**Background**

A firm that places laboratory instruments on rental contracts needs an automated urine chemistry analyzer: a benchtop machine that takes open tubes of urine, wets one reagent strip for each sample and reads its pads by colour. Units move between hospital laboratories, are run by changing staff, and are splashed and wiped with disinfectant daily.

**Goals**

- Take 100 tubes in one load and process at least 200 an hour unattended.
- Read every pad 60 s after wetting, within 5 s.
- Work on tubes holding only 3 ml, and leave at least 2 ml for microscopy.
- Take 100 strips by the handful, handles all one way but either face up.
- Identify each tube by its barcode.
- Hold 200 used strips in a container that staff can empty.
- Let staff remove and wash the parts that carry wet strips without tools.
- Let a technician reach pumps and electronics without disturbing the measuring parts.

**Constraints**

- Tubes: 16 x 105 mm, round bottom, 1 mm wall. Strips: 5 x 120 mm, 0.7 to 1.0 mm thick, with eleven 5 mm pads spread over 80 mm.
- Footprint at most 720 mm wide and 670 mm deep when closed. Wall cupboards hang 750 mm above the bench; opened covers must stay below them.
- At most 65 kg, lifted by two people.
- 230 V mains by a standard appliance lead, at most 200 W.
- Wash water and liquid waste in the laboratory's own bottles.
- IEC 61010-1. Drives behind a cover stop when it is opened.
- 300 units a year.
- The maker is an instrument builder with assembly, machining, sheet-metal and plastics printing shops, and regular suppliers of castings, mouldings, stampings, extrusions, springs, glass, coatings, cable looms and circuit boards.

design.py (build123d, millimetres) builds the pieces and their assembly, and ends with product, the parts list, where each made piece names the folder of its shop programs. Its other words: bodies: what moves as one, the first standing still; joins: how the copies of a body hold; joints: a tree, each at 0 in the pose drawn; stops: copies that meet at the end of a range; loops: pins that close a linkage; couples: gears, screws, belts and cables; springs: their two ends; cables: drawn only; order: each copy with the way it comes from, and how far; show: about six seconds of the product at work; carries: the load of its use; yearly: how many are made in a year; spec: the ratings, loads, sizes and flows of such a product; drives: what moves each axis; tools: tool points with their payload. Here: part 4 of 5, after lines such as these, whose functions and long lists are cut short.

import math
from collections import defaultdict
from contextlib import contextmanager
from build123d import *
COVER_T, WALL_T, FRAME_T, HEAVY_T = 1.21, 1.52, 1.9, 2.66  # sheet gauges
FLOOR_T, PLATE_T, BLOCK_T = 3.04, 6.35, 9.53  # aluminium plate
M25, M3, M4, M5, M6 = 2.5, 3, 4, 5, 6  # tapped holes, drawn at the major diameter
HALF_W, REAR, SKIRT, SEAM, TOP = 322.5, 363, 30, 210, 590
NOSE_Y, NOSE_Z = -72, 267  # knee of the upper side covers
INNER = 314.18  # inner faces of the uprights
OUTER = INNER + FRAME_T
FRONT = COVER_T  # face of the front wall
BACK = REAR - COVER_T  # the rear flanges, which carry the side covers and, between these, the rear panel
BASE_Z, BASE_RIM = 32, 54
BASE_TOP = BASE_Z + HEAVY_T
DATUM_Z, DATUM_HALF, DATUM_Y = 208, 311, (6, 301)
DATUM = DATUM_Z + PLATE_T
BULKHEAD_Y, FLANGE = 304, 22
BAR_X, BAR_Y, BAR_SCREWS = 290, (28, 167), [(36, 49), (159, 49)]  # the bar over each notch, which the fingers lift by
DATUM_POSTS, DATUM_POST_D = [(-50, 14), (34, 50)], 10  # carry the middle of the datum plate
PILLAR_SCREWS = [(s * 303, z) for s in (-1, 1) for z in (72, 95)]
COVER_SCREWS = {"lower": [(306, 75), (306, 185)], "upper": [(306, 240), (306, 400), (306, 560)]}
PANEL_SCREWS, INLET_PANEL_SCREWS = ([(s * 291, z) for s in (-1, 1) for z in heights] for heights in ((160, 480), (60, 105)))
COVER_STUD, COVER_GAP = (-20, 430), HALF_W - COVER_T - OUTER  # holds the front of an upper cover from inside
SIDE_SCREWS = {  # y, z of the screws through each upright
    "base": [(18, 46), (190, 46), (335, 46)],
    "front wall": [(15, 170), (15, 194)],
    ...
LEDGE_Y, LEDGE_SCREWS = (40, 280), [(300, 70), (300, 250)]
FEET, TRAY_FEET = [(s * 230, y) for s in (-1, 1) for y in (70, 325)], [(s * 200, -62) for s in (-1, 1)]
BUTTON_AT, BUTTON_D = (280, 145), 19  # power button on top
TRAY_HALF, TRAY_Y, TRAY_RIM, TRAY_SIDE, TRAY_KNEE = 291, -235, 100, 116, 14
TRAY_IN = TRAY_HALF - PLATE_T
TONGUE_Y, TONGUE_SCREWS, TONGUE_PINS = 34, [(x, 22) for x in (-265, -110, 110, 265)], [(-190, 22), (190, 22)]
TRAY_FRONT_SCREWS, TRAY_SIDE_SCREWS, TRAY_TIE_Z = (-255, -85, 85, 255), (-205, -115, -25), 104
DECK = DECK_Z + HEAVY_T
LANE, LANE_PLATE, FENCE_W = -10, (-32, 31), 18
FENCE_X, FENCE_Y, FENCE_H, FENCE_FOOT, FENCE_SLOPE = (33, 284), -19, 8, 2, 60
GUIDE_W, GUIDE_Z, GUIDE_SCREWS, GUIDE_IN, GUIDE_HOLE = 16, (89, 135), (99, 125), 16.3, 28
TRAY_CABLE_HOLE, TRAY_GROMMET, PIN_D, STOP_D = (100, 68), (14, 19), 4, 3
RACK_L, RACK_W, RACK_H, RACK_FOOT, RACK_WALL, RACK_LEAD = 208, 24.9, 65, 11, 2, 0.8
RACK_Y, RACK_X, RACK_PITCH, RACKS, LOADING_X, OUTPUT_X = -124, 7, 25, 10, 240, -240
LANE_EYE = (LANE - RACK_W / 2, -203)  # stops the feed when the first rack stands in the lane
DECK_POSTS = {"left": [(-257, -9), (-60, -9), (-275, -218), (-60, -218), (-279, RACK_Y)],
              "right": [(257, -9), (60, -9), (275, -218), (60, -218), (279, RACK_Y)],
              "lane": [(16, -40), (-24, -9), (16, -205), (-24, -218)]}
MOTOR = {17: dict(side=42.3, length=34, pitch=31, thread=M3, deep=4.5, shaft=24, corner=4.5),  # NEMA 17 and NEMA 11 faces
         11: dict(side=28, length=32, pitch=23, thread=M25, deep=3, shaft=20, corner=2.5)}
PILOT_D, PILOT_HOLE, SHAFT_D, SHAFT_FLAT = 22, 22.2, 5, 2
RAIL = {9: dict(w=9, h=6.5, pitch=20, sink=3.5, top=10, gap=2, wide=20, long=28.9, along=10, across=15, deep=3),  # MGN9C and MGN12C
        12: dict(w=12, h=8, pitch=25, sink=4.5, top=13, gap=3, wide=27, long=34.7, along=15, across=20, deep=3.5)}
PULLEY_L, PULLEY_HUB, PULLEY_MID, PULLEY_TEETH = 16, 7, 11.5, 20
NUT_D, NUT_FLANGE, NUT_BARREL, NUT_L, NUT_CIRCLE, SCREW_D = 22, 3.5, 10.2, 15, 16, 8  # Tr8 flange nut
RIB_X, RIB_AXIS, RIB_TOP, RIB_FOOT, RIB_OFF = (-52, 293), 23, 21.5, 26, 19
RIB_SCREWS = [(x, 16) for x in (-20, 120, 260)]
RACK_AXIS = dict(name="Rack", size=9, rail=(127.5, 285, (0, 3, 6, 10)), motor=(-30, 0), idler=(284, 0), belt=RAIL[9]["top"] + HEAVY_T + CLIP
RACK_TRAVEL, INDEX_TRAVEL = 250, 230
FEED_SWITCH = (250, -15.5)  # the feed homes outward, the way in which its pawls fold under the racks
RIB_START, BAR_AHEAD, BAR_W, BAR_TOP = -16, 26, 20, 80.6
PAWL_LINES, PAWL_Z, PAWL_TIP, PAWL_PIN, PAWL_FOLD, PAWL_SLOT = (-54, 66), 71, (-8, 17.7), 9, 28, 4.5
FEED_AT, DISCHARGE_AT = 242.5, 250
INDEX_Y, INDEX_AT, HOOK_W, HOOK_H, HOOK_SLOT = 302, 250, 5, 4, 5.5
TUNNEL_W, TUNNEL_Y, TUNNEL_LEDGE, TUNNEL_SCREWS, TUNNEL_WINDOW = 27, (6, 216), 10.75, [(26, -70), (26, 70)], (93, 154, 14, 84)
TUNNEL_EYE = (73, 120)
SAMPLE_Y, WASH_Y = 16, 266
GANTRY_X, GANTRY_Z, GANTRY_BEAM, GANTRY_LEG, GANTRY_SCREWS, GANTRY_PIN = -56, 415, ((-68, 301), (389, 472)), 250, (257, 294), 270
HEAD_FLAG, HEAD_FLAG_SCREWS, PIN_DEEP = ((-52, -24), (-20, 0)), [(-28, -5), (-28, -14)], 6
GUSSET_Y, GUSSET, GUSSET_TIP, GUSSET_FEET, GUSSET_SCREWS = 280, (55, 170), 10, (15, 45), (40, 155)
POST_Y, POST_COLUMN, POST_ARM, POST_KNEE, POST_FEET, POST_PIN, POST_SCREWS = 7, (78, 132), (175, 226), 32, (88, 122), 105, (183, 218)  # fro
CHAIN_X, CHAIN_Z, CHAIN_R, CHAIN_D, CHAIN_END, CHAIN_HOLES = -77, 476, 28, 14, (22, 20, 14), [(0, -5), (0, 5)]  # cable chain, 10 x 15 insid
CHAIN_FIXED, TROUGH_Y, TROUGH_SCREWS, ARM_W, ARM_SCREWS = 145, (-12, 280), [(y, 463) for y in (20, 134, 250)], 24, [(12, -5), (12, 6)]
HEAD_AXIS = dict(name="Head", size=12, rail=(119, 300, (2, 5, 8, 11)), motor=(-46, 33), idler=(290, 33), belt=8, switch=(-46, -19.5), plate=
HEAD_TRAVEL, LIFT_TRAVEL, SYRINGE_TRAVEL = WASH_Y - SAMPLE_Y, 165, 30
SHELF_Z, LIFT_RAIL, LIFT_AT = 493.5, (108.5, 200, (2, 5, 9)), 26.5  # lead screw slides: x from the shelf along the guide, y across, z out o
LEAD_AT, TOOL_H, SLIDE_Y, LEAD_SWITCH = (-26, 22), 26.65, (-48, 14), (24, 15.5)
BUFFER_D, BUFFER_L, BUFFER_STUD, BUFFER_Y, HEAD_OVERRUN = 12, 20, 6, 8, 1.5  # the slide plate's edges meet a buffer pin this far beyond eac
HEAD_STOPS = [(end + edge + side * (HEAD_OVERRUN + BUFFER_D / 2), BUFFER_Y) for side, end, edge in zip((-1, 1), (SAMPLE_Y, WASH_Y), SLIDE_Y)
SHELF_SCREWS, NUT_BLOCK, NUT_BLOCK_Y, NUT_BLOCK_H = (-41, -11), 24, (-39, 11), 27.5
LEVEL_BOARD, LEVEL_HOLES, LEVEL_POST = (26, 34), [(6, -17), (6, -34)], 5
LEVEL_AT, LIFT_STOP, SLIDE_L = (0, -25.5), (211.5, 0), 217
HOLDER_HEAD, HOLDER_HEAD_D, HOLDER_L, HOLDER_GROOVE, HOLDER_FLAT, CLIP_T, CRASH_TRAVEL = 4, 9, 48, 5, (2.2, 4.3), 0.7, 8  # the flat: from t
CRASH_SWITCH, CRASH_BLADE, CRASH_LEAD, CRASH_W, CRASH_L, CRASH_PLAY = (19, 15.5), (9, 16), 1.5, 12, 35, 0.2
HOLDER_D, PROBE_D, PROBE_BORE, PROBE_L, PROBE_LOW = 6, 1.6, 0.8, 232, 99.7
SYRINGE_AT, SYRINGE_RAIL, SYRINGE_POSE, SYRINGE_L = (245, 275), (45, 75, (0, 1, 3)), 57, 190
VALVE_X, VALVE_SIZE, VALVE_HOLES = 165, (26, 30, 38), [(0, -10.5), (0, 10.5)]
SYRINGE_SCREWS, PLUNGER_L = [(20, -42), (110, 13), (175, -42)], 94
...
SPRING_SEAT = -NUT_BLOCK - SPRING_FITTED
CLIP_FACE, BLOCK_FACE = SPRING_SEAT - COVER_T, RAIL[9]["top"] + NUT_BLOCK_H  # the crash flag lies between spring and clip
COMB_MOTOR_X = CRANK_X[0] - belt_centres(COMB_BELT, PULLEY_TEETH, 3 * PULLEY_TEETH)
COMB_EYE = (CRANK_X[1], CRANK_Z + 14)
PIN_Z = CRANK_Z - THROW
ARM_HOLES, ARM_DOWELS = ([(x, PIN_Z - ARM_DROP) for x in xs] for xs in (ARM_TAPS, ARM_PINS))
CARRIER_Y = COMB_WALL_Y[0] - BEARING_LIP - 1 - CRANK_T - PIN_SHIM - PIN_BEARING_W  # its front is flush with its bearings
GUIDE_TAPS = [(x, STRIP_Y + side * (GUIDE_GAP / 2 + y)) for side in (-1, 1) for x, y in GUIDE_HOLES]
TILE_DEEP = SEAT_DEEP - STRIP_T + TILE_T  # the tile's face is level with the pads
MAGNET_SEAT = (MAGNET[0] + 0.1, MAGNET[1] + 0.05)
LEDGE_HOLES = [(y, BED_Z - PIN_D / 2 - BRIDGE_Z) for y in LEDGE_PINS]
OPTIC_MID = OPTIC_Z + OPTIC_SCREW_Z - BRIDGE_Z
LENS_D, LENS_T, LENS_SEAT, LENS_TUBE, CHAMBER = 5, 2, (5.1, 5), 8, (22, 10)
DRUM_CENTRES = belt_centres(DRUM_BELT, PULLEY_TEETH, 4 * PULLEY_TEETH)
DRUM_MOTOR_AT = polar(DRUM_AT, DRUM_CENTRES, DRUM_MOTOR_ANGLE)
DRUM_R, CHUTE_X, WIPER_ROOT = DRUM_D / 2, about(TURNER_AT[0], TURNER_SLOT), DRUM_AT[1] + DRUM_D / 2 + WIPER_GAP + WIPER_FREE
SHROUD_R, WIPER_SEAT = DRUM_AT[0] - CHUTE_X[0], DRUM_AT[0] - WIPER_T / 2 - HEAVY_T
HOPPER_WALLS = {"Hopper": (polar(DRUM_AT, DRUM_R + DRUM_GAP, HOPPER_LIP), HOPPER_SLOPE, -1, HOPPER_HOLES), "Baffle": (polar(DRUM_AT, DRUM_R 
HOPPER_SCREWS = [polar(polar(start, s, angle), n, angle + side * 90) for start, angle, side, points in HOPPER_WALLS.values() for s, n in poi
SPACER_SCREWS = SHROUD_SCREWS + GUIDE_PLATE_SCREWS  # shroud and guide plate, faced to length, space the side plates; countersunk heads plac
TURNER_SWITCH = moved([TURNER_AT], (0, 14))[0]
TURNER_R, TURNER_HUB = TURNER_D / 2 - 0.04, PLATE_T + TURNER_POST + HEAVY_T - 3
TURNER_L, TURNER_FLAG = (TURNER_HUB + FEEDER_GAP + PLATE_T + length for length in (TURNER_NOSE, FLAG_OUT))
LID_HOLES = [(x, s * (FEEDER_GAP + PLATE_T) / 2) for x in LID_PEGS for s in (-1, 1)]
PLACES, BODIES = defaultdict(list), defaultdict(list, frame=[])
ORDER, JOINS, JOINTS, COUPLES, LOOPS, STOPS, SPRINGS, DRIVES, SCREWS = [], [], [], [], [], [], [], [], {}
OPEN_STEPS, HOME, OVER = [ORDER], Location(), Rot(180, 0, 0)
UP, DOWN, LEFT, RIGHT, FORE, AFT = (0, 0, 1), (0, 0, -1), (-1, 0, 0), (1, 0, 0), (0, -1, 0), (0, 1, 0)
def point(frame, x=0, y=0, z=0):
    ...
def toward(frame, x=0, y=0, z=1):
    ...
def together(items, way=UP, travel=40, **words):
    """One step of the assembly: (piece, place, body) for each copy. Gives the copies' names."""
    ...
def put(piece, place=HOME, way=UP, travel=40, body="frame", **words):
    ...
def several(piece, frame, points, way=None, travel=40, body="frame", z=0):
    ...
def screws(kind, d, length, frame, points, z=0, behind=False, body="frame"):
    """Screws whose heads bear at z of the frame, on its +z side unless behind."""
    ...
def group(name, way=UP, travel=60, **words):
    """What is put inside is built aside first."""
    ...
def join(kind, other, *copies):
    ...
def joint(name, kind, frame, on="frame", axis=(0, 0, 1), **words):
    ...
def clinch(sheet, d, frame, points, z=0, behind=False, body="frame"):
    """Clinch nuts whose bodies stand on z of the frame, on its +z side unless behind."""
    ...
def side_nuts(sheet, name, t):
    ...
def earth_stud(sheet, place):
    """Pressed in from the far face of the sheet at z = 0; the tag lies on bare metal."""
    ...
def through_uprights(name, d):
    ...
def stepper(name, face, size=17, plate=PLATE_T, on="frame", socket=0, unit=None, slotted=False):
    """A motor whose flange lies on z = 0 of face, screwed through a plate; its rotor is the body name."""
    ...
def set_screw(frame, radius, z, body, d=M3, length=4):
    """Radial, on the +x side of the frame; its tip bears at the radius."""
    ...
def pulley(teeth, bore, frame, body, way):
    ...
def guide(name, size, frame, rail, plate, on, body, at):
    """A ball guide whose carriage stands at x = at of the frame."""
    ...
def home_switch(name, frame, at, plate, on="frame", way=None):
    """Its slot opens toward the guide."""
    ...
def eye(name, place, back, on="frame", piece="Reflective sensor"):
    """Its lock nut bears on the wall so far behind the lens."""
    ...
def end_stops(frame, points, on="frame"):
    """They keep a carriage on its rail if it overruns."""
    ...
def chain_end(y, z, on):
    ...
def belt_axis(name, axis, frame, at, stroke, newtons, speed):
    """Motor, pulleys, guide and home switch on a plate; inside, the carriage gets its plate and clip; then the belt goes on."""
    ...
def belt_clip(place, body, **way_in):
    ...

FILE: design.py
def rack_drive(name, frame, at, stroke, speed):
    clinch(put("Drive rib", frame), M4, frame * front_plane(FRAME_T - RIB_AXIS).location, RIB_SCREWS, behind=True)
    with belt_axis(name, RACK_AXIS | {"index": {"socket": -90}, "feed": {"switch": FEED_SWITCH}}.get(name, {}), frame, at, stroke, 20, speed) as carriage:
        if name == "index":
            put("Hook", carriage, UP, 50, name)
        else:
            with group(name + " pusher", UP, 60):
                bar = put("Crossbar", carriage, body=name)
                for k, side in enumerate((1, -1)):
                    seat, pawl = carriage * Pos(BAR_AHEAD, PAWL_Y, BAR_ENDS[k]) * (HOME if side > 0 else OVER), f"{name} pawl {k + 1}"
                    pin = put("Stop pin", seat * Pos(0, -side * PAWL_PIN, -HEAVY_T), toward(seat), 10, name)
                    place = Plane(point(seat, z=SHOULDER_L / 2), x_dir=RIGHT, z_dir=FORE).location
                    STOPS.extend({"joint": pawl, "at": angle, "between": [f"Pawl-{len(PLACES['Pawl']) + 1}", pin]} for angle in (0, PAWL_FOLD))
                    put("Pawl", place, toward(seat), 10, pawl)
                    put("Pawl screw", seat, toward(seat), 10, name)
                    join("press", bar, pin)
                    joint(pawl, "hinge", place, name, range=[0, PAWL_FOLD], after={name: 7 if name == "feed" else 0})
        top = RAIL[9]["top"] + HEAVY_T
        screws("Button", M3, 5, carriage, carriage_holes(9), top, body=name)
        belt_clip(carriage * Pos(0, 0, top), name, path=[toward(frame, z=4), toward(frame, -40, 0, 0), [0, 0, 60]])


def lead_axis(name, unit, frame, rail, at, stroke, lead, newtons, speed, on="frame"):
    """Guide, nut block and lead screw motor on a back plate."""
    back, slider = toward(frame, -1, 0, 0), frame * Pos(at, 0, 0)
    guide(unit, 9, frame, rail, PLATE_T, on, name, at)
    home_switch(name, frame, LEAD_SWITCH, PLATE_T, on)
    put("Nut block", slider, toward(frame, 1, 0, 0), 40, name)
    screws("Cap", M3, 30, slider, carriage_holes(9), RAIL[9]["top"] + NUT_BLOCK_H, body=name)
    axis = frame * Pos(0, *LEAD_AT) * Plane(x_dir=(0, 1, 0), z_dir=(1, 0, 0), origin=(0, 0, 0)).location
    seat = axis * Pos(0, 0, at - NUT_BLOCK / 2) * OVER
    nut = put(f"{unit} nut", seat, back, 40, name)
    screws("Button", M3, 8, seat, NUT_HOLES, NUT_FLANGE, body=name)
    with group(name + " motor", back, 210):
        put("Motor shelf", axis, body=on)
        motor = stepper(name + " motor", axis * Pos(0, 0, -PLATE_T), on=on, socket=0 if name == "lift" else -90, unit=unit)
    screws("Cap", M3, 12, axis, [(y - LEAD_AT[0], -LEAD_AT[1] - PLATE_T / 2) for y in SHELF_SCREWS], -PLATE_T, True, on)
    joint(name, "slide", slider * Pos(0, 0, RAIL[9]["top"]), on, (1, 0, 0), range=stroke)
    COUPLES.append({"follows": name + " motor", "drive": name, "ratio": -360 / lead, "between": [motor[1], nut], "unit": True})
    DRIVES.append({"joint": name, "by": motor, "rated": newtons, "peak": 60, "speed": speed})
    return slider


def reed_on_posts(piece, place):
    several("Standoff 30", place, REED_HOLES, travel=10, z=-BED_POST)
    put(piece, place, UP, 20)
    screws("Button", M3, 12, place, REED_HOLES, 6)


def bearing(kind, place, seat, inner, outer="frame"):
    """Pressed into its seat from the side of -z, with retaining compound."""
    rings = together([(f"Bearing {kind} outer", place, outer), (f"Bearing {kind} inner", place, inner)], toward(place, z=-1), 12)
    join("press", seat, rings[0])
    return rings[1]


def upright_at(x, y, z, way):
    """A frame whose z points along way and whose x points up."""
    return Plane((x, y, z), x_dir=UP, z_dir=way).location


IDLER_POSTS = {"Rack": 13, "Head": 3.5, "Scan": 0.5}

# Set screws, shoulder screws, crank pins, buffer pins, the knobs' studs and all screws on moving parts go in with thread locker.

# ---------------------------------------------------------------- base, index drive, front wall and uprights
put("Base pan")
for k, (x, y) in enumerate(FEET):
    with group(f"foot {k + 1}", DOWN, 20):
        put("Foot", Pos(x, y, 0))
        put("Nut M6", Pos(x, y, BASE_Z) * OVER, UP, 25)
with group("index drive", UP, 60):
    rack_drive("index", INDEX_RIB, INDEX_AT, [-INDEX_TRAVEL, 0], 60)
screws("Button", M4, 8, HOME, rib_feet(INDEX_RIB), BASE_Z, True)
bars = together([("Lifting bar", Pos(side * (INNER - HEAVY_T), sum(BAR_Y) * (side > 0), 0) * Rot(0, 0, 90 + side * 90), "frame") for side in (-1, 1)])
for k, place in enumerate(RUNNERS):
    with group(f"runner {k + 1}", UP, 40):
        clinch(put("Drawer runner", place), M3, place, RUNNER_HOLES, WALL_T)
screws("Button", M3, 6, HOME, RUNNER_FEET, BASE_Z, True)
catch_at = Pos(*CATCH_AT, BASE_TOP + BED_POST)
several("Standoff 30", catch_at, CATCH_HOLES, travel=10, z=-BED_POST)
put("Drawer catch", catch_at, UP, 20)  # holds the shut drawer by its steel end with 20 N
screws("Button", M3, 8, catch_at, CATCH_HOLES, 3)
reed_on_posts("Drawer switch", DRAWER_SWITCH)
several("Pump", HOME, PUMPS, z=BASE_TOP)
screws("Button", M4, 6, HOME, [p for at in PUMPS for p in moved(PUMP_HOLES, at)], BASE_TOP + 3)
WALL = front_plane(FRONT).location
with group("front wall", FORE, 60):
    wall = put("Front wall")
    side_nuts(wall, "front wall", WALL_T)
    clinch(wall, M3, WALL, PILLAR_SCREWS + MOUTH_SCREWS, -WALL_T, True)
    join("snap", wall, put("Tray grommet", Plane((TRAY_CABLE_HOLE[0], FRONT, TRAY_CABLE_HOLE[1]), z_dir=AFT).location, AFT, 10))
screws("Button", M4, 6, WALL, RIM_SCREWS)
together([("Mouth guide", Pos(LANE + side * GUIDE_IN, FRONT - WALL_T, sum(GUIDE_Z) / 2) * Rot(0, 90 - side * 90, 0), "frame") for side in (-1, 1)], FORE, 20)
screws("Button", M3, 5, WALL, MOUTH_SCREWS, WALL_T)
for side, name in ((-1, "Left"), (1, "Right")):
    with group(f"{name.lower()} upright", (side, 0, 0), 50):
        wall = put(f"{name} upright")
        clinch(wall, M4, front_plane(BACK - FRAME_T).location, [(side * x, z) for x, z in FLANGE_NUTS])
        join("press", wall, put("Hinge bush", facing((side * INNER, *HINGE), (side, 0, 0)).location, (-side, 0, 0), 10))
    with group(f"{name.lower()} ledge", (-side, 0, 0), 40):
        ledge = put("Ledge", Pos(side * INNER, sum(LEDGE_Y) / 2, DATUM_Z) * Rot(0, 0, 90 - side * 90))
        clinch(ledge, M4, side_plane(side * (INNER - FRAME_T)).location, SIDE_SCREWS["ledge"], behind=side > 0)
        clinch(ledge, M4, HOME, [(side * x, y) for x, y in LEDGE_SCREWS], DATUM_Z - FRAME_T, True)
for name, d in (("base", M4), ("front wall", M3), ("ledge", M4)):
    through_uprights(name, d)
for side in (-1, 1):
    screws("Button", M4, 16, side_plane(side * OUTER).location, BAR_SCREWS, behind=side < 0)

# ---------------------------------------------------------------- rack tray
with group("tray", FORE, 90):
    floor = put("Tray floor", Pos(0, 0, BASE_Z))
    for k, (x, y) in enumerate(TRAY_FEET):
        with group(f"tray foot {k + 1}", DOWN, 20):
            put("Foot", Pos(x, y, 0))
            put("Nut M6", Pos(x, y, BASE_Z - FLOOR_T) * OVER, UP, 25)
    for name, rib, at in (("feed", FEED_RIB, FEED_AT), ("discharge", DISCHARGE_RIB, DISCHARGE_AT)):
        with group(name + " drive", UP, 70):
            rack_drive(name, rib, at, [-at, RACK_TRAVEL - at], 30)
        screws("Button", M4, 8, HOME, rib_feet(rib), BASE_Z - FLOOR_T, True)
    put("Tray front", front_plane(TRAY_Y).location * Pos(0, BASE_Z, 0))
    together([("Tray side", side_plane(x).location * Pos(0, BASE_Z, 0), "frame") for x in (-TRAY_IN, TRAY_HALF)], UP, 90)
    screws("Button", M3, 10, HOME, TRAY_WALL_SCREWS, BASE_Z - FLOOR_T, True)
    for side in (-1, 1):
        screws("Black", M3, 12, side_plane(side * TRAY_HALF).location * Pos(0, BASE_Z, 0), [TRAY_CORNER], behind=side < 0)
    all_posts = [p for posts in DECK_POSTS.values() for p in posts]
    several("Deck standoff", HOME, all_posts, travel=60, z=BASE_Z)
    screws("Button", M3, 8, HOME, all_posts, BASE_Z - FLOOR_T, True)
    with group("lane", UP, 70):
        put("Lane plate", Pos(0, 0, DECK))
        eye("lane", Pos(*LANE_EYE, DECK - 0.2) * OVER, HEAVY_T - 0.2)
    for piece in ("Left deck", "Right deck"):
        put(piece, Pos(0, 0, DECK))
    together([(f"{name} fence", Pos(side * FENCE_MID, FENCE_Y, DECK), "frame") for side, name in ((-1, "Left"), (1, "Right"))])
    screws("Button", M3, 16, HOME, mirrored(FENCE_HOLES), DECK + FENCE_H)
    screws("Countersunk", M3, 8, HOME, [p for p in all_posts if p not in mirrored(FENCE_HOLES)], DECK)
join("press", floor, *together([("Tray pin", Pos(x, y, BASE_Z - FLOOR_T), "frame") for x, y in TONGUE_PINS], DOWN, 12))
screws("Button", M4, 8, HOME, TONGUE_SCREWS, BASE_Z - FLOOR_T, True)
screws("Button", M3, 8, WALL, mirrored([(WALL_MID, TRAY_TIE_Z)]), -WALL_T, True)

# ---------------------------------------------------------------- datum plate with strip transport, feeder, reader and gantry
GANTRY, BRIDGE = side_plane(GANTRY_X).location * Pos(0, GANTRY_Z, 0), side_plane(BRIDGE_X).location * Pos(0, BRIDGE_Z, 0)
SLIDE = Plane((GANTRY_X + RAIL[12]["top"] + PLATE_T, SAMPLE_Y, SHELF_Z), x_dir=DOWN, z_dir=RIGHT).location


def onto_datum(module):
    screws("Cap", M3, 12, HOME, MODULE_SCREWS[module], DATUM_Z, True)

with group("measuring deck", UP, 400):
    datum = put("Datum plate", Pos(0, 0, DATUM))
    join("press", datum, *several("Module pin", HOME, MODULE_PINS, travel=12, z=DATUM_Z))
    bed_post = put("Bed post", Pos(*BED_POST_AT, DATUM), UP, 10)
    join("press", datum, bed_post)
    bed_rail = put("Bed rail", HOME, UP, 20)
    onto_datum("bed rail")
    join("snap", datum, put("Hose grommet", Pos(*DATUM_HOSE_HOLE, DATUM_Z), UP, 15))
    tunnel = Pos(LANE, TUNNEL_MID, DATUM_Z)
    together([("Tunnel wall", tunnel * Rot(0, 0, turn), "frame") for turn in (0, 180)], DOWN, 20)
    screws("Button", M3, 6, HOME, TUNNEL_TAPS, DATUM_Z - WALL_T, True)
    several("Datum post", HOME, DATUM_POSTS, DOWN, 10, z=BASE_TOP)
    screws("Countersunk", M4, 12, HOME, DATUM_POSTS, DATUM)
    with group("comb drive", UP, 60):
        rear_face, cranks = COMB_WALL_Y[1] + PLATE_T, ("comb", "second crank")
        wall = put("Comb wall", front_plane(COMB_WALL_Y[1]).location)
        comb_motor = stepper("comb motor", upright_at(COMB_MOTOR_X, rear_face, CRANK_Z, FORE), socket=-90, slotted=True)
        spindles = [upright_at(x, rear_face + BEARING_LIP, CRANK_Z, FORE) for x in CRANK_X]
        for place, body in zip(spindles, cranks):
            bearing("F688", place, wall, body)
            put("Crank shaft", place, AFT, 65, body)
        rise = BEARING_LIP + PLATE_T + 1
        small = pulley(PULLEY_TEETH, SHAFT_D, upright_at(COMB_MOTOR_X, COMB_WALL_Y[1] - 1, CRANK_Z, FORE), "comb motor", FORE)
        large = pulley(3 * PULLEY_TEETH, SPINDLE_D, spindles[0] * Pos(0, 0, rise), "comb", FORE)
        belt = put("Comb belt", front_plane(COMB_WALL_Y[1] - 1 - PULLEY_MID).location * Pos(COMB_MOTOR_X, CRANK_Z), in_place="wound")
        COUPLES.append({"follows": "comb motor", "drive": "comb", "between": [small, large], "belt": belt})
        pair = [pulley(PULLEY_TEETH, SPINDLE_D, place * Pos(0, 0, rise + PULLEY_L + 1), body, FORE) for place, body in zip(spindles, cranks)]
        belt = put("Crank belt", front_plane(COMB_WALL_Y[1] - 2 - PULLEY_L - PULLEY_MID).location * Pos(CRANK_X[0], CRANK_Z), in_place="wound")
        COUPLES.append({"follows": "second crank", "drive": "comb", "between": pair[::-1], "belt": belt})
        with group("front comb wall", FORE, 20):
            wall = put("Comb wall", front_plane(COMB_WALL_Y[0]).location)
            eye("comb", upright_at(COMB_EYE[0], COMB_WALL_Y[0] - 0.5, COMB_EYE[1], AFT), PLATE_T + 0.5)
        for x, body in zip(CRANK_X, cranks):
            bearing("F688", upright_at(x, COMB_WALL_Y[0] - BEARING_LIP, CRANK_Z, AFT), wall, body)
        for x, body in zip(CRANK_X, cranks):
            place = upright_at(x, COMB_WALL_Y[0] - BEARING_LIP, CRANK_Z, FORE)
            put("Crank", place, FORE, 15, body)
            set_screw(place, CRANK_FLAT, 1 + CRANK_T / 2, body, length=10)
            joint(body, "hinge", place)
        pin_y = COMB_WALL_Y[0] - BEARING_LIP - 1 - CRANK_T
        pins = [upright_at(x, pin_y, PIN_Z, FORE) for x in CRANK_X]
        together([("Shim 5x10", place, body) for place, body in zip(pins, cranks)], FORE, 10)
        with group("comb carrier", FORE, 20):
            carrier_at = front_plane(CARRIER_Y).location
            carrier = put("Comb carrier", carrier_at, body="comb blades")
            join("press", carrier, *several("Module pin", carrier_at, ARM_DOWELS, travel=12, body="comb blades", z=-PLATE_T))
            for place, body in zip(pins, cranks):
                bearing("30-5", place * Pos(0, 0, PIN_SHIM), carrier, body, "comb blades")
        for place, body in zip(pins, cranks):
            screws("Cap", M5, 14, place, [(0, 0)], PIN_SHIM + PIN_BEARING_W, body=body)
        with group("comb arm", FORE, 10):
            arm = put("Comb arm", body="comb blades")
            comb_magnets = several("Magnet", HOME, COMB_MAGNETS, travel=10, body="comb blades", z=COMB_LOW - MAGNET_SEAT[1])
            join("glue", arm, *comb_magnets)
        screws("Button", M3, 12, carrier_at, ARM_HOLES, PLATE_T, body="comb blades")
        joint("comb blades", "hinge", pins[0], "comb")
        LOOPS.append({"between": ["comb blades", "second crank"], "at": point(pins[1]), "axis": list(FORE)})
        DRIVES.append({"joint": "comb", "by": comb_motor, "rated": 0.39, "peak": 0.5, "speed": 180})
    onto_datum("comb")
    with group("feeder", UP, 200):
        rear_face, inner_face = FEEDER_Y[1] + PLATE_T, FEEDER_Y[1]
        wall = put("Feeder rear plate", front_plane(inner_face).location)
        drum_motor = stepper("drum motor", upright_at(DRUM_MOTOR_AT[0], inner_face, DRUM_MOTOR_AT[1], AFT), slotted=True)
        across = Pos(0, STRIP_Y, 0) * Rot(0, 0, -90)
        with group("shroud", FORE, 190):
            put("Shroud", across)
            bar_at = side_plane(WIPER_SEAT).location * Pos(STRIP_Y, WIPER_ROOT)
            with group("wiper", RIGHT, 10):
                join("glue", put("Wiper bar", bar_at), put("Wiper", across * Pos(0, DRUM_AT[0], WIPER_ROOT + (WIPER_HELD - WIPER_FREE) / 2), RIGHT, 6))
            several("Washer M3", bar_at, WIPER_SCREWS, LEFT, 10, z=-WIPER_WALL - 0.5)
            screws("Button", M3, 8, bar_at, WIPER_SCREWS, -WIPER_WALL - 0.5, True)  # tightened last, from the left, with the gauge between wiper and drum
        with group("guide plate", FORE, 190):
            put("Guide plate", across)
            for k, (y, z) in enumerate(FACE_EYES):  # two and a half pads apart, so that one of them faces a pad
                eye(f"face {k + 1}", facing((CHUTE_X[1] + 0.5, STRIP_Y + y, z), RIGHT).location, GUIDE_BACK - CHUTE_X[1] - 0.5, piece="Face sensor")
        screws("Countersunk", M3, 12, front_plane(rear_face).location, SPACER_SCREWS, behind=True)
        front = put("Feeder front plate", front_plane(FEEDER_Y[0]).location, FORE, 30)
        screws("Countersunk", M3, 12, front_plane(FEEDER_Y[0]).location, SPACER_SCREWS)
        mount_at = front_plane(rear_face + TURNER_POST + HEAVY_T).location * Pos(*TURNER_AT)
        rotor = upright_at(TURNER_AT[0], inner_face + TURNER_HUB, TURNER_AT[1], FORE)
        several("Standoff 20", front_plane(rear_face).location * Pos(*TURNER_AT) * OVER, TURNER_POSTS, travel=10)
        with group("turner drive", AFT, 190):
            put("Turner mount", mount_at)
            turner_motor = stepper("turner", mount_at * Rot(0, 0, -90), 11, HEAVY_T, socket=180)
            turner = put("Turner", rotor, FORE, 20, "turner")
            set_screw(rotor * Rot(0, 0, 180), SHAFT_FLAT, TURNER_SET, "turner")
        screws("Button", M3, 8, mount_at, TURNER_POSTS, behind=True)
        join("press", turner, put("Flag pin", rotor * Pos(0.5 - TURNER_D / 2, 0, TURNER_FLAG) * Rot(0, 90, 0), UP, 15, "turner"))
        home_switch("turner", front_plane(FEEDER_Y[0]).location * Pos(*TURNER_AT), (0, TURNER_SWITCH[1] - TURNER_AT[1]), PLATE_T, way=UP)
        spindle_at = upright_at(DRUM_AT[0], FEEDER_Y[0] - BEARING_LIP, DRUM_AT[1], AFT)
        bearing("F688", spindle_at, front, "drum")
        bearing("F688", upright_at(DRUM_AT[0], rear_face + BEARING_LIP, DRUM_AT[1], FORE), wall, "drum")
        drum_at = upright_at(DRUM_AT[0], STRIP_Y + DRUM_L / 2, DRUM_AT[1], FORE)
        put("Drum spacer", upright_at(DRUM_AT[0], STRIP_Y - DRUM_L / 2, DRUM_AT[1], FORE), AFT, 10, "drum")  # the front bearing locates shaft and drum, whose rear end is free to grow by 1.5
        put("Drum", drum_at, RIGHT, 160, "drum")
        put("Drum shaft", spindle_at, FORE, 165, "drum")
        set_screw(drum_at * Rot(0, 0, -45), SPINDLE_R, DRUM_L - DRUM_SET, "drum", M4, 10)
        for piece, (start, a, side, points) in HOPPER_WALLS.items():
            place = Plane((start[0], STRIP_Y, start[1]), x_dir=(math.cos(math.radians(a)), 0, math.sin(math.radians(a))), z_dir=(side * math.sin(math.radians(a)), 0, -side * math.cos(math.radians(a)))).location
            with group(piece.lower(), toward(place, 1, 0, 0) if side < 0 else UP, 150):
                plate = put(piece, place)
                for end in (-1, 1):
                    clinch(plate, M3, place * front_plane(end * (FEEDER_GAP / 2 - WALL_T)).location, [(s, -n) for s, n in points], behind=end < 0)
        for y in (rear_face, FEEDER_Y[0]):
            screws("Button", M3, 10, front_plane(y).location, HOPPER_SCREWS, behind=y == rear_face)
        hub_y = rear_face + BEARING_LIP + 0.5
        large = pulley(4 * PULLEY_TEETH, SPINDLE_D, upright_at(DRUM_AT[0], hub_y, DRUM_AT[1], AFT), "drum", AFT)
        small = pulley(PULLEY_TEETH, SHAFT_D, upright_at(DRUM_MOTOR_AT[0], hub_y, DRUM_MOTOR_AT[1], AFT), "drum motor", AFT)
        belt = put("Drum belt", front_plane(hub_y + PULLEY_MID).location * Pos(*DRUM_MOTOR_AT) * Rot(0, 0, 180 + DRUM_MOTOR_ANGLE), in_place="wound")
        COUPLES.append({"follows": "drum motor", "drive": "drum", "between": [small, large], "belt": belt})
        joint("drum", "hinge", drum_at)
        eye("drum", upright_at(DRUM_AT[0] + DRUM_EYE, FEEDER_Y[0] + PLATE_T + 0.5, DRUM_AT[1], FORE), PLATE_T + 0.5)
        lid_at = Pos(0, STRIP_Y, FEEDER_TOP)
        screws("Cap", M3, 8, lid_at, LID_HOLES)
        feeder_plates = [front, wall]
        DRIVES.append({"joint": "drum", "by": drum_motor, "rated": 0.5, "peak": 0.66, "speed": 120})
        DRIVES.append({"joint": "turner", "by": turner_motor, "rated": 0.03, "peak": 0.06, "speed": 360})
    onto_datum("feeder")
    with group("reader", UP, 140):
        bridge = put("Reader bridge", BRIDGE)
        ledge_pins = several("Ledge pin", BRIDGE, LEDGE_HOLES, travel=10, z=-PLATE_T)
        join("press", bridge, *ledge_pins)
        with belt_axis("scan", SCAN_AXIS, BRIDGE, TILE_Y, [0, SCAN_TRAVEL], 20, 50) as carriage:
            with group("photometer", path=[[0, 0, -8], [60, 0, 0]]):
                put("Scan plate", carriage, body="scan")
                belt_clip(carriage * Pos(0, SCAN_AXIS["motor"][1], RAIL[9]["top"]) * Rot(0, 180, 0), "scan")
                optic_at = Pos(READ_X, TILE_Y, OPTIC_Z)
                optic = put("Optical block", optic_at, RIGHT, 20, "scan")
                screws("Button", M3, 6, carriage, [(x, OPTIC_MID) for x in OPTIC_SCREWS], RAIL[9]["top"], True, "scan")
                join("glue", optic, put("Lens", optic_at * Pos(0, 0, LENS_SEAT[1] - LENS_T), DOWN, 12, "scan"))
                put("Photometer board", optic_at * Pos(0, 0, OPTIC_SIZE[2]), UP, 10, "scan")
                screws("Button", M3, 5, optic_at, OPTIC_BOARD_SCREWS, OPTIC_SIZE[2] + BOARD_T, body="scan")
            screws("Button", M3, 5, carriage, carriage_holes(9), RAIL[9]["top"] + HEAVY_T, body="scan")
    onto_datum("reader")
    with group("gantry", UP, 300):
        put("Gantry", GANTRY)
        together([(piece, front_plane(y).location * Pos(GANTRY_X - PLATE_T, DATUM), "frame") for piece, y in (("Gusset", GUSSET_Y), ("Gantry post", POST_Y))], LEFT, 20)
        screws("Button", M3, 12, GANTRY, GUSSET_HOLES)
        screws("Countersunk", M3, 12, GANTRY, POST_HOLES)
        put("Chain trough", HOME, LEFT, 20)
        screws("Button", M3, 6, side_plane(GANTRY_X - PLATE_T - FRAME_T).location, TROUGH_SCREWS, behind=True)
        chain_end(CHAIN_FIXED, CHAIN_Z, "frame")
        with belt_axis("traverse", HEAD_AXIS, GANTRY, HEAD_AT, [0, HEAD_TRAVEL], 20, 300) as carriage:
            with group("head", path=[[0, 0, 6], [80, 0, 0]]):
                put("Slide plate", SLIDE, body="traverse")
                belt_clip(carriage * Pos(0, HEAD_AXIS["motor"][1], RAIL[12]["top"]) * Rot(0, 180, 0), "traverse")
                put("Head flag", GANTRY * Pos(0, 0, RAIL[12]["top"]), LEFT, 10, "traverse")
                screws("Button", M3, 8, SLIDE, on_slide(HEAD_FLAG_SCREWS), body="traverse")
                put("Chain arm", HOME, LEFT, 10, "traverse")
                screws("Button", M3, 6, SLIDE, ARM_SCREWS, -PLATE_T - FRAME_T, True, "traverse")
                chain_end(SAMPLE_Y, ARM_Z, "traverse")
            several("Shim 3.2x6", SLIDE, on_slide(carriage_holes(12, (HEAD_AT, 0))), travel=10, body="traverse")
            screws("Button", M3, 10, SLIDE, on_slide(carriage_holes(12, (HEAD_AT, 0))), 1, body="traverse")
        several("Buffer pin", GANTRY, HEAD_STOPS, travel=BUFFER_STUD + 3)
        slider = lead_axis("lift", "Lift", SLIDE, LIFT_RAIL, LIFT_AT, [0, LIFT_TRAVEL], 8, 15, 200, "traverse")
        end_stops(SLIDE, [LIFT_STOP], "traverse")
        seat = Pos(LANE, SAMPLE_Y, SHELF_Z - LIFT_AT + NUT_BLOCK / 2)
        with group("probe", UP, 260):
            holder = put("Probe holder", seat, body="probe")
            probe = put("Probe", Pos(LANE, SAMPLE_Y, PROBE_LOW + LIFT_TRAVEL), UP, 240, "probe")
            join("glue", holder, probe)
        with group("crash switch", RIGHT, 30):
            bracket = put("Crash bracket", slider, body="lift")
            home_switch("crash", slider * Pos(0, 0, BLOCK_FACE) * OVER, (CRASH_SWITCH[0], -CRASH_SWITCH[1]), FRAME_T, "lift")
        screws("Button", M3, 8, slider, [(0, 0)], BLOCK_FACE + FRAME_T, body="lift")
        spring = put("Probe spring", seat * Pos(0, 0, SPRING_SEAT), DOWN, 200, "lift")
        put("Crash flag", slider, DOWN, 200, "probe")
        put("Holder clip", seat * Pos(0, 0, CLIP_FACE - CLIP_T) * Rot(0, 0, 90), FORE, 12, "probe")
        joint("probe", "slide", seat, "lift", range=[0, CRASH_TRAVEL])
        STOPS.extend([{"joint": "probe", "at": 0, "between": [holder, "Nut block-1"]}, {"joint": "probe", "at": CRASH_TRAVEL, "between": [holder, bracket]}])
        SPRINGS.append({"copy": spring, "from": ["probe", point(seat, z=SPRING_SEAT)], "to": ["lift", point(seat, z=-NUT_BLOCK)]})
        several("Spacer 3x5", slider, LEVEL_HOLES, travel=10, body="lift", z=BLOCK_FACE)
        put("Level board", slider * Pos(*LEVEL_AT, BLOCK_FACE + LEVEL_POST), RIGHT, 10, "lift")
        screws("Button", M3, 10, slider, LEVEL_HOLES, BLOCK_FACE + LEVEL_POST + BOARD_T, body="lift")
    onto_datum("gantry")
    put("Wash well", Pos(*WELL_AT, DATUM), UP, 80)
    screws("Button", M3, 8, Pos(*WELL_AT, DATUM), WELL_SCREWS, 4)
    reed_on_posts("Door switch", DOOR_SWITCH)
    eye("rack", facing((LANE + TUNNEL_W / 2 + 0.2, TUNNEL_MID - TUNNEL_EYE[0], TUNNEL_EYE[1]), RIGHT).location, WALL_T - 0.2)
    with group("barcode reader", DOWN, 20):
        put("Barcode reader", Pos(*READER_AT, DATUM_Z - BED_POST))
        several("Standoff 30", Pos(*READER_AT, DATUM_Z - BED_POST), READER_HOLES, travel=10)
    screws("Button", M3, 12, Pos(*READER_AT, DATUM), READER_HOLES)
screws("Button", M4, 8, HOME, DATUM_POSTS, BASE_Z, True)
screws("Button", M4, 12, HOME, mirrored(LEDGE_SCREWS), DATUM)

# ---------------------------------------------------------------- bulkhead with supply, boards, syringe pump and computer
BULKHEAD = front_plane(BULKHEAD_Y).location


def behind(at, y):
    """A frame that faces the rear."""
    return Plane((at[0], y, at[1]), x_dir=LEFT, z_dir=AFT).location


with group("bulkhead", UP, 560):
    wall = put("Bulkhead")
    join("press", wall, *together([("Board standoff", behind(at, BULKHEAD_Y), "frame") for at in BOARD_POSTS], FORE, 15))
    clinch(wall, M3, BULKHEAD, SYRINGE_NUTS, -WALL_T, True)
    clinch(wall, M3, BULKHEAD, moved(PC_HOLES, PC_AT))
    side_nuts(wall, "bulkhead", WALL_T)
    for at in EARTH_STUDS.values():
        earth_stud(wall, behind(at, BULKHEAD_Y))
    join("snap", wall, *together([("Grommet", behind(at, BULKHEAD_Y), "frame") for at in GROMMETS.values()], AFT, 10))
    put("Power supply", behind(SUPPLY_AT, BULKHEAD_Y + WALL_T), AFT, 20)
    screws("Button", M4, 5, BULKHEAD, moved(SUPPLY_HOLES, SUPPLY_AT))
    together([("Motion board", behind(at, BULKHEAD_Y + BOARD_POST), "frame") for at in MOTION_AT] + [("Power board", behind(POWER_AT, BULKHEAD_Y + BOARD_POST), "frame")], AFT, 20)
    screws("Button", M3, 6, BULKHEAD, BOARD_POSTS, -BOARD_POST - BOARD_T, True)
    with group("syringe pump", FORE, 30):
        put("Syringe plate", SYRINGE_PLATE)
        slider = lead_axis("syringe", "Syringe", SYRINGE_PLATE, SYRINGE_RAIL, SYRINGE_POSE, [-SYRINGE_TRAVEL, 0], 2, 50, 20)
        port = SYRINGE_PLATE * Pos(VALVE_X - VALVE_SIZE[0] / 2, 0, TOOL_H) * Rot(0, 90, 0)
        with group("syringe and valve", UP, 60):
            put("Valve", SYRINGE_PLATE * Pos(VALVE_X, 0, 0))
            together([("Syringe barrel", port, "frame"), ("Syringe plunger", slider * Pos(PLUNGER_L - NUT_BLOCK / 2, 0, TOOL_H) * Rot(0, 90, 0), "syringe")], DOWN, 12)
        screws("Cap", M3, 30, SYRINGE_PLATE, moved(VALVE_HOLES, (VALVE_X, 0)), 25)
        screws("Set", M3, 6, slider, [(0, 0)], TOOL_H + HOLDER_R + 6, body="syringe")
    screws("Button", M3, 10, SYRINGE_PLATE, SYRINGE_SCREWS)
through_uprights("bulkhead", M3)
PC_FACE, pc_at = BULKHEAD_Y + WALL_T + TURNER_POST + PC_SIZE[2], behind(PC_AT, BULKHEAD_Y + WALL_T)
several("Standoff 20", pc_at, PC_HOLES, travel=10)
put("Computer", front_plane(PC_FACE).location * Pos(*PC_AT), AFT, 40)
screws("Button", M3, 6, pc_at, PC_HOLES, TURNER_POST + PC_EAR)

# ---------------------------------------------------------------- apron, what the user washes, and hood
with group("apron", FORE, 40):
    apron = put("Apron")
    side_nuts(apron, "apron", FRAME_T)
    clinch(apron, M4, WALL, KNOBS, -FRAME_T, True)
    put("Hood switch", Pos(REED_X, REED_Y, NOSE_Z + FRAME_T), UP, 20)
    screws("Button", M3, 8, Pos(REED_X, REED_Y, NOSE_Z + FRAME_T), REED_HOLES, 6)
through_uprights("apron", M3)
several("Cable clip", side_plane(-INNER).location, CABLE_CLIP_SCREWS, travel=10)
screws("Button", M3, 5, side_plane(-INNER).location, CABLE_CLIP_SCREWS, 2)
# Drip tray, comb and bed go in as the user takes them out for washing, without tools: straight through the service door, with the axes at home.
join("rests", datum, put("Drip tray", Pos(sum(DRIP_TRAY[0]) / 2, sum(DRIP_TRAY[1]) / 2, DATUM), FORE, 160))
join("magnet", put("Comb blade", body="comb blades", path=[[0, 0, NEST_SILL], [0, -160, 0]]), *comb_magnets)
with group("bed", FORE, 200):
    bed = put("Strip bed", Pos(0, 0, BED_Z))
    together([("Strip guide", Pos(0, STRIP_Y + GUIDE_GAP / 2, SEAT_Z), "frame"), ("Strip guide", Pos(0, STRIP_Y - GUIDE_GAP / 2, SEAT_Z + PLATE_T) * OVER, "frame")], UP, 10)
    screws("Button", M3, 12, HOME, GUIDE_TAPS, BED_Z, True)
    join("press", bed, put("Reference tile", Pos(READ_X, TILE_Y, BED_Z + BED_T - TILE_DEEP), UP, 10))
for support in (bed_rail, bed_post, *ledge_pins):
    join("rests", support, bed)
DETENT_Z, DETENT_SLOPE = BED_Z + BED_T / 2, math.radians(DETENT_ANGLE)  # the plunger is screwed in and set with the bed in place
BALL_X = BED_X[1] - DETENT_DEEP + DETENT_AHEAD * math.tan(DETENT_SLOPE) + DETENT_BALL / 2 / math.cos(DETENT_SLOPE)
together([("Spring plunger", facing((BED_X[1] + BED_PLAY - 0.1, DETENT_Y, DETENT_Z), RIGHT).location, "frame"), ("Plunger ball", Pos(BALL_X, DETENT_Y, DETENT_Z), "frame")],
         path=[[180, 0, 0], [0, 0, 360]])
with group("door", FORE, 20):
    put("Service door", WALL)
    strip = put("Door strip", WALL, AFT, 10)
    screws("Black", M3, 5, WALL, DOOR_SCREWS, DOOR_T)
    join("glue", strip, put("Magnet", WALL * Pos(DOOR_REED[0] + MAGNET_OFFSET, DOOR_SCREWS[0][1], -FRAME_T) * OVER, AFT, 10))
for k, at in enumerate(KNOBS):
    with group(f"knob {k + 1}", FORE, 12):
        put("Knob", WALL * Pos(*at, DOOR_T))
        screws("Set", M4, 16, WALL, [at], DOOR_T - KNOB_STUD, True)
for side in (-1, 1):
    put("Stay block", side_plane(INNER if side > 0 else -HOOD_IN).location * Pos(*STAY_FRAME), (-side, 0, 0), 20)
    screws("Button", M4, 8, side_plane(side * OUTER).location * Pos(*STAY_FRAME), [(0, z) for z in STAY_SCREWS], behind=side < 0)
with group("hood", FORE, 90):
    top_rail = put("Top rail", body="hood")
    cheeks = [put(f"{name} cheek", HOME, (side, 0, 0), 20, "hood") for side, name in ((-1, "Left"), (1, "Right"))]
    bottom_rail = put("Bottom rail", HOME, DOWN, 30, "hood")
    for side in (-1, 1):
        screws("Countersunk", M3, 12, side_plane(side * HOOD_HALF).location, HOOD_SCREWS, behind=side < 0, body="hood")
    put("Hood magnet", Pos(REED_X, MAGNET_Y, NOSE_Z + 12), UP, 20, "hood")
    screws("Button", M3, 10, Pos(REED_X, MAGNET_Y, NOSE_Z + 12), REED_HOLES, 6, body="hood")
# The struts have no brake: their gas holds the open hood with 7.2 N m against its 5.3, and they stand at dead centre when it is shut
JOINTS.append({"name": "hood", "type": "hinge", "on": "frame", "moves": "hood", "at": [0, *HINGE], "axis": list(LEFT), "range": [0, HOOD_OPEN], "holds_by": ["Stay tube-1", "Stay rod-1"]})
STAY_ANGLE, STAY_SHUT = math.degrees(math.atan2(STAY_HOOD[1] - STAY_FRAME[1], STAY_HOOD[0] - STAY_FRAME[0])), math.dist(STAY_HOOD, STAY_FRAME)
STAY_OPEN = math.dist((HINGE[0] + STAY_HOOD[1] - HINGE[1], HINGE[1] - STAY_HOOD[0] + HINGE[0]), STAY_FRAME)

for side, name in ((-1, "left stay"), (1, "right stay")):
    put("Hinge screw", facing((side * HOOD_HALF, *HINGE), (side, 0, 0)).location, (side, 0, 0), 20, "hood")
    along, inward = (0, *polar((0, 0), 1, STAY_ANGLE)), (-side, 0, 0)
    low, high = (Plane((side * (HOOD_IN - STAY_RISE), *end), x_dir=tuple(s * v for v in along), z_dir=inward).location for end, s in ((STAY_FRAME, 1), (STAY_HOOD, -1)))
    together([("Stay stud", low * Pos(0, 0, -STAY_RISE), "frame"), ("Stay rod", low, name), ("Stay tube", high, name + " tube"), ("Stay stud", high * Pos(0, 0, -STAY_RISE), "hood")],
             path=[[-12 * side, 0, 0], [0, 60, 0], [0, 0, 300]])
    joint(name, "hinge", low)
    joint(name + " tube", "slide", low, name, (1, 0, 0), range=[STAY_OPEN - STAY_STROKE - STAY_SHUT, STAY_OPEN - STAY_SHUT])
    LOOPS.append({"between": [name + " tube", "hood"], "at": point(high), "axis": list(inward)})

# ---------------------------------------------------------------- covers, drawer and the load
with group("hopper lid", UP, 220):
    lid = put("Hopper lid", lid_at)
    join("rests", lid, put("Desiccant", lid_at * Pos(DESICCANT_X, 0, DOOR_T), UP, 30))
for plate in feeder_plates:
    join("rests", plate, lid)
with group("top", UP, 40):
    top = put("Top cover")
    side_nuts(top, "top", WALL_T)
    clinch(top, M3, front_plane(BACK - WALL_T).location, TOP_SCREWS)
    put("Power button", Pos(*BUTTON_AT, TOP), UP, 35)
    put("Button nut", Pos(*BUTTON_AT, TOP - WALL_T) * OVER, DOWN, 35)
through_uprights("top", M3)
for side, name in ((-1, "left"), (1, "right")):
    put(f"Lower {name} cover", HOME, (side, 0, 0), 40)
    stud_at = facing((side * HALF_W, *COVER_STUD), (-side, 0, 0)).location
    with group(f"upper {name} cover", (side, 0, 0), 40):
        join("press", put(f"Upper {name} cover"), put("Cover stud", stud_at, (side, 0, 0), 15))
        put("Cover spacer", stud_at * Pos(0, 0, COVER_T), (-side, 0, 0), 15)
    put("Cover nut", stud_at * Pos(0, 0, HALF_W - INNER), path=[[-40 * side, 0, 0], [0, -150, 0]])  # reached through the hood's frame, or later under the open hood
screws("Button", M4, 6, front_plane(REAR).location, mirrored(COVER_SCREWS["lower"] + COVER_SCREWS["upper"]), behind=True)
screws("Black", M3, 5, front_plane(0).location, PILLAR_SCREWS)
OUTSIDE, PANEL = BACK + WALL_T, front_plane(BACK + WALL_T).location
with group("inlet panel", AFT, 50):
    wall = put("Inlet panel")
    clinch(wall, M3, PANEL, moved(INLET_HOLES, INLET_AT), WALL_T)
    earth_stud(wall, PANEL * Pos(*INLET_EARTH))
    put("Mains inlet", behind(INLET_AT, OUTSIDE), AFT, 40)
    screws("Button", M3, 6, behind(INLET_AT, OUTSIDE), INLET_HOLES, 2)
    together([("Coupling", behind(at, OUTSIDE), "frame") for at in COUPLINGS], AFT, 30)
    several("Coupling nut", front_plane(BACK).location, COUPLINGS, travel=30)
    put("Float socket", behind(FLOAT_AT, OUTSIDE), AFT, 30)
    put("Socket nut", front_plane(BACK).location * Pos(*FLOAT_AT), FORE, 30)
screws("Button", M4, 6, PANEL, INLET_PANEL_SCREWS + RIM_SCREWS, behind=True)
with group("rear panel", AFT, 50):
    earth_stud(put("Rear panel"), PANEL * Pos(*PANEL_EARTH))
    put("Fan", front_plane(BACK).location * Pos(*FAN_AT), FORE, 20)
    screws("Button", M4, 8, PANEL, grid(FAN_PITCH, FAN_PITCH, FAN_AT), behind=True)
screws("Button", M4, 6, PANEL, PANEL_SCREWS, behind=True)
screws("Button", M3, 6, PANEL, TOP_SCREWS, behind=True)
with group("glazing", toward(HOOD_FACE), 40):  # goes on last, in line with the covers
    screen_at = HOOD_FACE * Pos(*BEZEL_AT)
    pane = put("Pane", HOOD_FACE, body="hood")
    together([("Display", screen_at * Pos(0, 0, -PANE_T), "hood"), ("Touch screen", screen_at * Pos(0, 0, DISPLAY_T - PANE_T), "hood")], toward(HOOD_FACE, z=-1), 20)
    with group("bezel", toward(HOOD_FACE), 20):
        join("press", put("Bezel", screen_at, body="hood"), *together([("Insert", screen_at * Pos(x, y) * OVER, "hood") for x, y in BEZEL_SCREWS], toward(HOOD_FACE, z=-1), 8))
    screws("Button", M3, 10, screen_at, BEZEL_SCREWS, -PANE_T - 1.5, True, "hood")
join("glue", pane, top_rail, bottom_rail, *cheeks)  # acrylic foam tape, drawn without its thickness
with group("drawer", LEFT, 300):
    drawer = put("Drawer", body="drawer")
    clinch(drawer, M3, HOME, [DRAWER_STOP], DRAWER_Z[0] + FRAME_T, body="drawer")
    join("glue", drawer, put("Magnet", facing((DRAWER_END, DRAWER_REED[1] - MAGNET_OFFSET, DRAWER_MAGNET_Z), RIGHT).location, RIGHT, 10, "drawer"))
    join("rests", drawer, put("Waste bin", Pos(sum(BIN_X) / 2, sum(DRAWER_IN) / 2, DRAWER_Z[0] + FRAME_T), UP, 100, "drawer"))
STOPS.append({"joint": "drawer", "at": DRAWER_TRAVEL, "between": [*screws("Cap", M3, 6, HOME, [DRAWER_STOP], DRAWER_Z[0], True, "drawer"), bars[0]]})
# The hook works on a rack in the lane, and the feed pawls reach the lane only behind the last rack.
for name, racks in (("index", {"rack 1": LANE - RACK_X}), ("feed", {f"rack {k + 1}": OUTPUT_X - RACK_X for k in range(RACKS)})):
    next(j for j in JOINTS if j["name"] == name)["after"] = racks
joint("drawer", "slide", Pos(-HALF_W, sum(DRAWER_IN) / 2, DRAWER_Z[0]), axis=LEFT, range=[0, DRAWER_TRAVEL])
for k in range(RACKS):  # each is set down right of the knob and slid up to the last
    body, x = f"rack {k + 1}", RACK_X + k * RACK_PITCH
    with group(body, path=[[0, 0, 6], [LOADING_X - x, 0, 0], [0, 0, 14], [0, -260, 0]]):
        rack = put("Rack", Pos(x, RACK_Y, DECK), body=body)
        join("rests", rack, *several("Tube", Pos(x, RACK_Y, DECK), [(0, y) for y in TUBES_AT], travel=60, body=body, z=RACK_FOOT))
# Every rack lies loose on the deck, is pushed by the pawls or its neighbour, and is drawn in by the hook once it stands in the lane.
for k in range(RACKS):
    joint(f"rack {k + 1}", "slide", Pos(RACK_X + k * RACK_PITCH, RACK_Y, DECK), "frame" if k else "index", RIGHT, range=[OUTPUT_X - RACK_X, 0], lifts_off=True,
          after={f"rack {n + 1}": OUTPUT_X - RACK_X for n in range(k)})


def copies(piece, shape):
    return [place * shape for place in PLACES[piece]]


# ================================================================ the product
def made(material, finish, **words):
    return {"material": material, "finish": finish, **words}


def bought(name, material, finish, grams, threads=(), **words):
    return {"bought": name, "material": material, "finish": finish, "grams": grams, **({"threads": list(threads)} if threads else {}), **words}


def thread(d, start, end, male=False, pitch=None):
    return {"male": male, "d": d, "pitch": pitch or {2.5: 0.45, 3: 0.5, 4: 0.7, 5: 0.8, 6: 1}[d], "from": list(start), "to": list(end)}


def taps(d, points, start, end):
    return [thread(d, (*p, start), (*p, end)) for p in points]


STEEL, STAINLESS, PLATE, BAR, ACETAL = "steel DC01", "stainless steel 304", "aluminium 5052-H32", "aluminium 6061-T6", "acetal (POM)"
WHITE, DARK, BLACK, ZINC = "#e6e9e0 paint", "#25282a paint", "#101112 paint", "zinc steel"
MADE = {
    **{name: made(STEEL, ZINC) for name in ("Base pan", "Left upright", "Right upright", "Ledge", "Bulkhead", "Drive rib", "Crossbar", "Scan plate", "Head flag", "Chain trough", "Chain arm",
                                            "Crash bracket", "Turner mount", "Door strip")},
    **{name: made(STEEL, WHITE) for name in ("Front wall", "Lower left cover", "Lower right cover", "Upper left cover", "Upper right cover", "Top cover", "Rear panel", "Inlet panel")},
    **{name: made(STEEL, BLACK) for name in ("Apron", "Tunnel wall", "Drawer runner")},
    "Drawer": made(STEEL, "#3c4042 paint"),
    **{name: made(STAINLESS, "stainless steel") for name in ("Left deck", "Right deck", "Lane plate", "Mouth guide", "Pawl", "Hook", "Wiper bar", "Crash flag", "Hopper", "Baffle", "Probe spring")},
    "Comb blade": made("stainless steel 430", "stainless steel"),
    **{name: made("stainless steel 303", "stainless steel") for name in ("Crank shaft", "Drum shaft", "Bed post")},
    **{name: made(PLATE, DARK) for name in ("Tray floor", "Tray front", "Tray side", "Left cheek", "Right cheek")},
    **{name: made("aluminium 6063-T6", DARK) for name in ("Top rail", "Bottom rail")},
    **{name: made(BAR, "aluminium") for name in ("Datum plate", "Gantry", "Reader bridge", "Slide plate", "Syringe plate", "Motor shelf", "Comb wall", "Comb carrier", "Feeder front plate",
                                                 "Feeder rear plate", "Strip guide", "Stay block", "Nut block", "Crank", "Gusset", "Datum post", "Gantry post", "Bed rail", "Comb arm")},
    **{name: made("aluminium 6063-T6", "aluminium") for name in ("Left fence", "Right fence", "Shroud", "Guide plate")},
    **{name: made(BAR, BLACK) for name in ("Optical block", "Lifting bar")},
    "Knob": made(BAR, BLACK, threads=taps(M4, [(0, 0)], 0, KNOB_TAP)),
    **{name: made("acrylic", "#050607 plastic") for name in ("Pane", "Service door", "Hopper lid")},
    **{name: made(ACETAL, "white plastic") for name in ("Drum", "Turner", "Hinge bush")},
    **{name: made("FR4", "green") for name in ("Motion board", "Power board", "Photometer board", "Level board")},
    "Strip bed": made(ACETAL, "black plastic"),
    "Bezel": made("ABS", "#25282a plastic"),
    "Rack": made("ABS", "#a3a5a4 plastic"),
    "Wiper": made("silicone", "white plastic"),
    "Waste bin": made("PP", "black plastic"),
    "Drip tray": made("PP", "white plastic"),
    "Belt clip": made("PA12", "black plastic"),
    **{name: made("PVC", "grey plastic") for name in ("Wash well", "Probe holder")},
    "Probe": made("stainless steel 316", "stainless steel"),
}
for name, piece in MADE.items():
    piece["folder"] = name.lower().replace(" ", "_")

BOUGHT = {name: {"bought": f"{SCREW_HEADS[kind][0]} M{d}x{length}", **({"finish": "blackened steel"} if kind == "Black screw" or (kind, length) == ("Countersunk screw", 12) else {})} for name, (kind, d, length) in SCREWS.items()}
for size, name, grams in ((17, "NEMA stepper motor 17, 42 x 34, D shaft 5, 0.26 N m, 24 V 1 A", 220), (11, "NEMA stepper motor 11, 28 x 32, D shaft 5, 0.06 N m, 24 V 0.67 A", 105)):
    BOUGHT[f"Motor {size}"] = bought(name, "laminated steel", "black paint", grams, taps(MOTOR[size]["thread"], motor_holes(size), 0, -MOTOR[size]["deep"]))
    BOUGHT[f"Motor {size} shaft"] = bought(name, "stainless steel 303", "ground steel", 10)
LEAD_SCREWS = {"Lift": (8, 200), "Syringe": (2, 100)}
for unit, (lead, length) in LEAD_SCREWS.items():
    name = f"lead screw stepper motor 17 x 34, Tr8 x {lead}, {length} long, 24 V 1 A"
    BOUGHT[f"{unit} motor"] = bought(name, "laminated steel", "black paint", 220, taps(M3, motor_holes(17), 0, -MOTOR[17]["deep"]))
    BOUGHT[f"{unit} screw"] = bought(name, STAINLESS, "rolled steel", length / 3, [thread(SCREW_D, (0, 0, 3), (0, 0, length), True, 2)])
    BOUGHT[f"{unit} nut"] = bought(name, "brass", "brass", 14, [thread(SCREW_D, (0, 0, NUT_FLANGE - NUT_L), (0, 0, NUT_FLANGE), False, 2)])
for unit, size, rail in (("Rack", 9, RACK_AXIS["rail"]), ("Scan", 9, SCAN_AXIS["rail"]), ("Head", 12, HEAD_AXIS["rail"]), ("Lift", 9, LIFT_RAIL), ("Syringe", 9, SYRINGE_RAIL)):
    name, r = f"profile rail and carriage miniature {size}, standard, {rail[1]} long", RAIL[size]
    steel = "stainless steel 420" if unit == "Rack" else "bearing steel"  # the rack drives lie under the open tubes
    BOUGHT[f"{unit} rail"] = bought(name, steel, "ground steel", rail[1] * (0.38 if size == 9 else 0.65))
    BOUGHT[f"{unit} carriage"] = bought(name, steel, "ground steel", 16 if size == 9 else 34, taps(M3, carriage_holes(size), r["top"], r["top"] - r["deep"]))
BELTS = {**{f"{a['name']} belt": (abs(a["idler"][0] - a["motor"][0]), PULLEY_TEETH) for a in (RACK_AXIS, HEAD_AXIS, SCAN_AXIS)},
         "Comb belt": (CRANK_X[0] - COMB_MOTOR_X, 3 * PULLEY_TEETH), "Crank belt": (CRANK_X[1] - CRANK_X[0], PULLEY_TEETH), "Drum belt": (DRUM_CENTRES, 4 * PULLEY_TEETH)}
for name, length in zip(BELTS, ("open, 668", "open, 712", "open, 412", "endless, 200", "endless, 200", "endless, 280")):
    BOUGHT[name] = bought(f"timing belt round-tooth 2 mm, 6 wide, {length} long", "rubber", "black rubber", 4, flexible=True)
for teeth, bore, grams in ((20, 5, 6), (20, 8, 7), (60, 8, 31), (80, 8, 52)):
    BOUGHT[f"Pulley {teeth}T bore {bore}"] = bought(f"flanged GT2 timing pulley with one set screw, {teeth} teeth, for 6 mm, bore {bore}", "aluminium 6061", "aluminium", grams,
                                                    [thread(M3, (bore / 2, 0, PULLEY_HUB / 2), (pulley_hub(teeth, bore) / 2, 0, PULLEY_HUB / 2))])
BOUGHT |= {f"Spacer 4x{post}": bought(f"spacer sleeve 4.2 x 7 x {post}" if post > 1 else f"shim ring 4 x 7 x {post}", "steel", ZINC, post / 5) for post in IDLER_POSTS.values()}
BOUGHT |= {
    **{name: bought("idler pulley GT2, 20 teeth, on two ball bearings, bore 4", material, "aluminium", 1.9) for name, material in (("Idler", "aluminium 6061"), ("Idler sleeve", "bearing steel"))},
    **{f"Bearing F688 {ring}": bought("flanged ball bearing F688ZZ, 8 x 16 x 5", "bearing steel", "ground steel", 2) for ring in ("inner", "outer")},
    **{f"Bearing 30-5 {ring}": bought("two-row angular contact ball bearing 30/5-2RS, 5 x 14 x 7", "bearing steel", "ground steel", grams) for ring, grams in (("inner", 1.5), ("outer", 4.5))},
    "Nut M4": {"bought": "ISO4032 M4"},
    "Nut M6": {"bought": "ISO4032 M6"},
    "Washer M3": {"bought": "ISO7089 M3"},
    "Shim 5x10": bought("shim ring DIN 988, 5 x 10 x 0.5", "steel", "steel", 0.2),
    "Stop pin": {"bought": "ISO2338 3x5"},
    "Tray pin": {"bought": "ISO2338 4x8"},
    "Ledge pin": {"bought": f"ISO2338 4x{LEDGE_PIN_L}"},
    "Insert": {"bought": "INSERT M3x4"},
    "Clinch nut M3": {"bought": "CLINCH M3"},
    "Clinch nut M4": {"bought": "CLINCH M4"},
    "Cover stud": {"bought": "STUD M3x12", "finish": WHITE},
    "Cover nut": {"bought": "ISO4032 M3"},
    "Cover spacer": bought("spacer sleeve 3.1 x 7 x 5.2", "aluminium", "aluminium", 0.4),
    "Sensor nut": {"bought": "ISO4035 M5x0.5"},
    "Module pin": {"bought": "ISO2338 3x10"},
    "Flag pin": {"bought": f"ISO2338 3x{FLAG_PIN}"},
    "Magnet": {"bought": "MAGNET 6x3"},
    "Holder clip": {"bought": "DIN6799 5"},
    "Lock nut M4": {"bought": "ISO10511 M4"},
    "Toothed washer": bought("toothed lock washer DIN 6797 A, 4.3 x 8", "spring steel", ZINC, 0.2),
    "Spring plunger": bought("ball spring plunger M6 x 14, stroke 1, 9 to 13 N", STAINLESS, "stainless steel", 2, [thread(M6, (0, 0, 0), (0, 0, DETENT_L), True)]),
    "Plunger ball": bought("ball spring plunger M6 x 14, stroke 1, 9 to 13 N", "stainless steel 420", "stainless steel", 0.2),
    "Cable clip": bought("cable P-clip 4 mm, for M3", "PA6", "white plastic", 0.3),
    "Chain end": bought("end bracket of a cable chain, 10 x 15 inside", "PA6", "black plastic", 2),
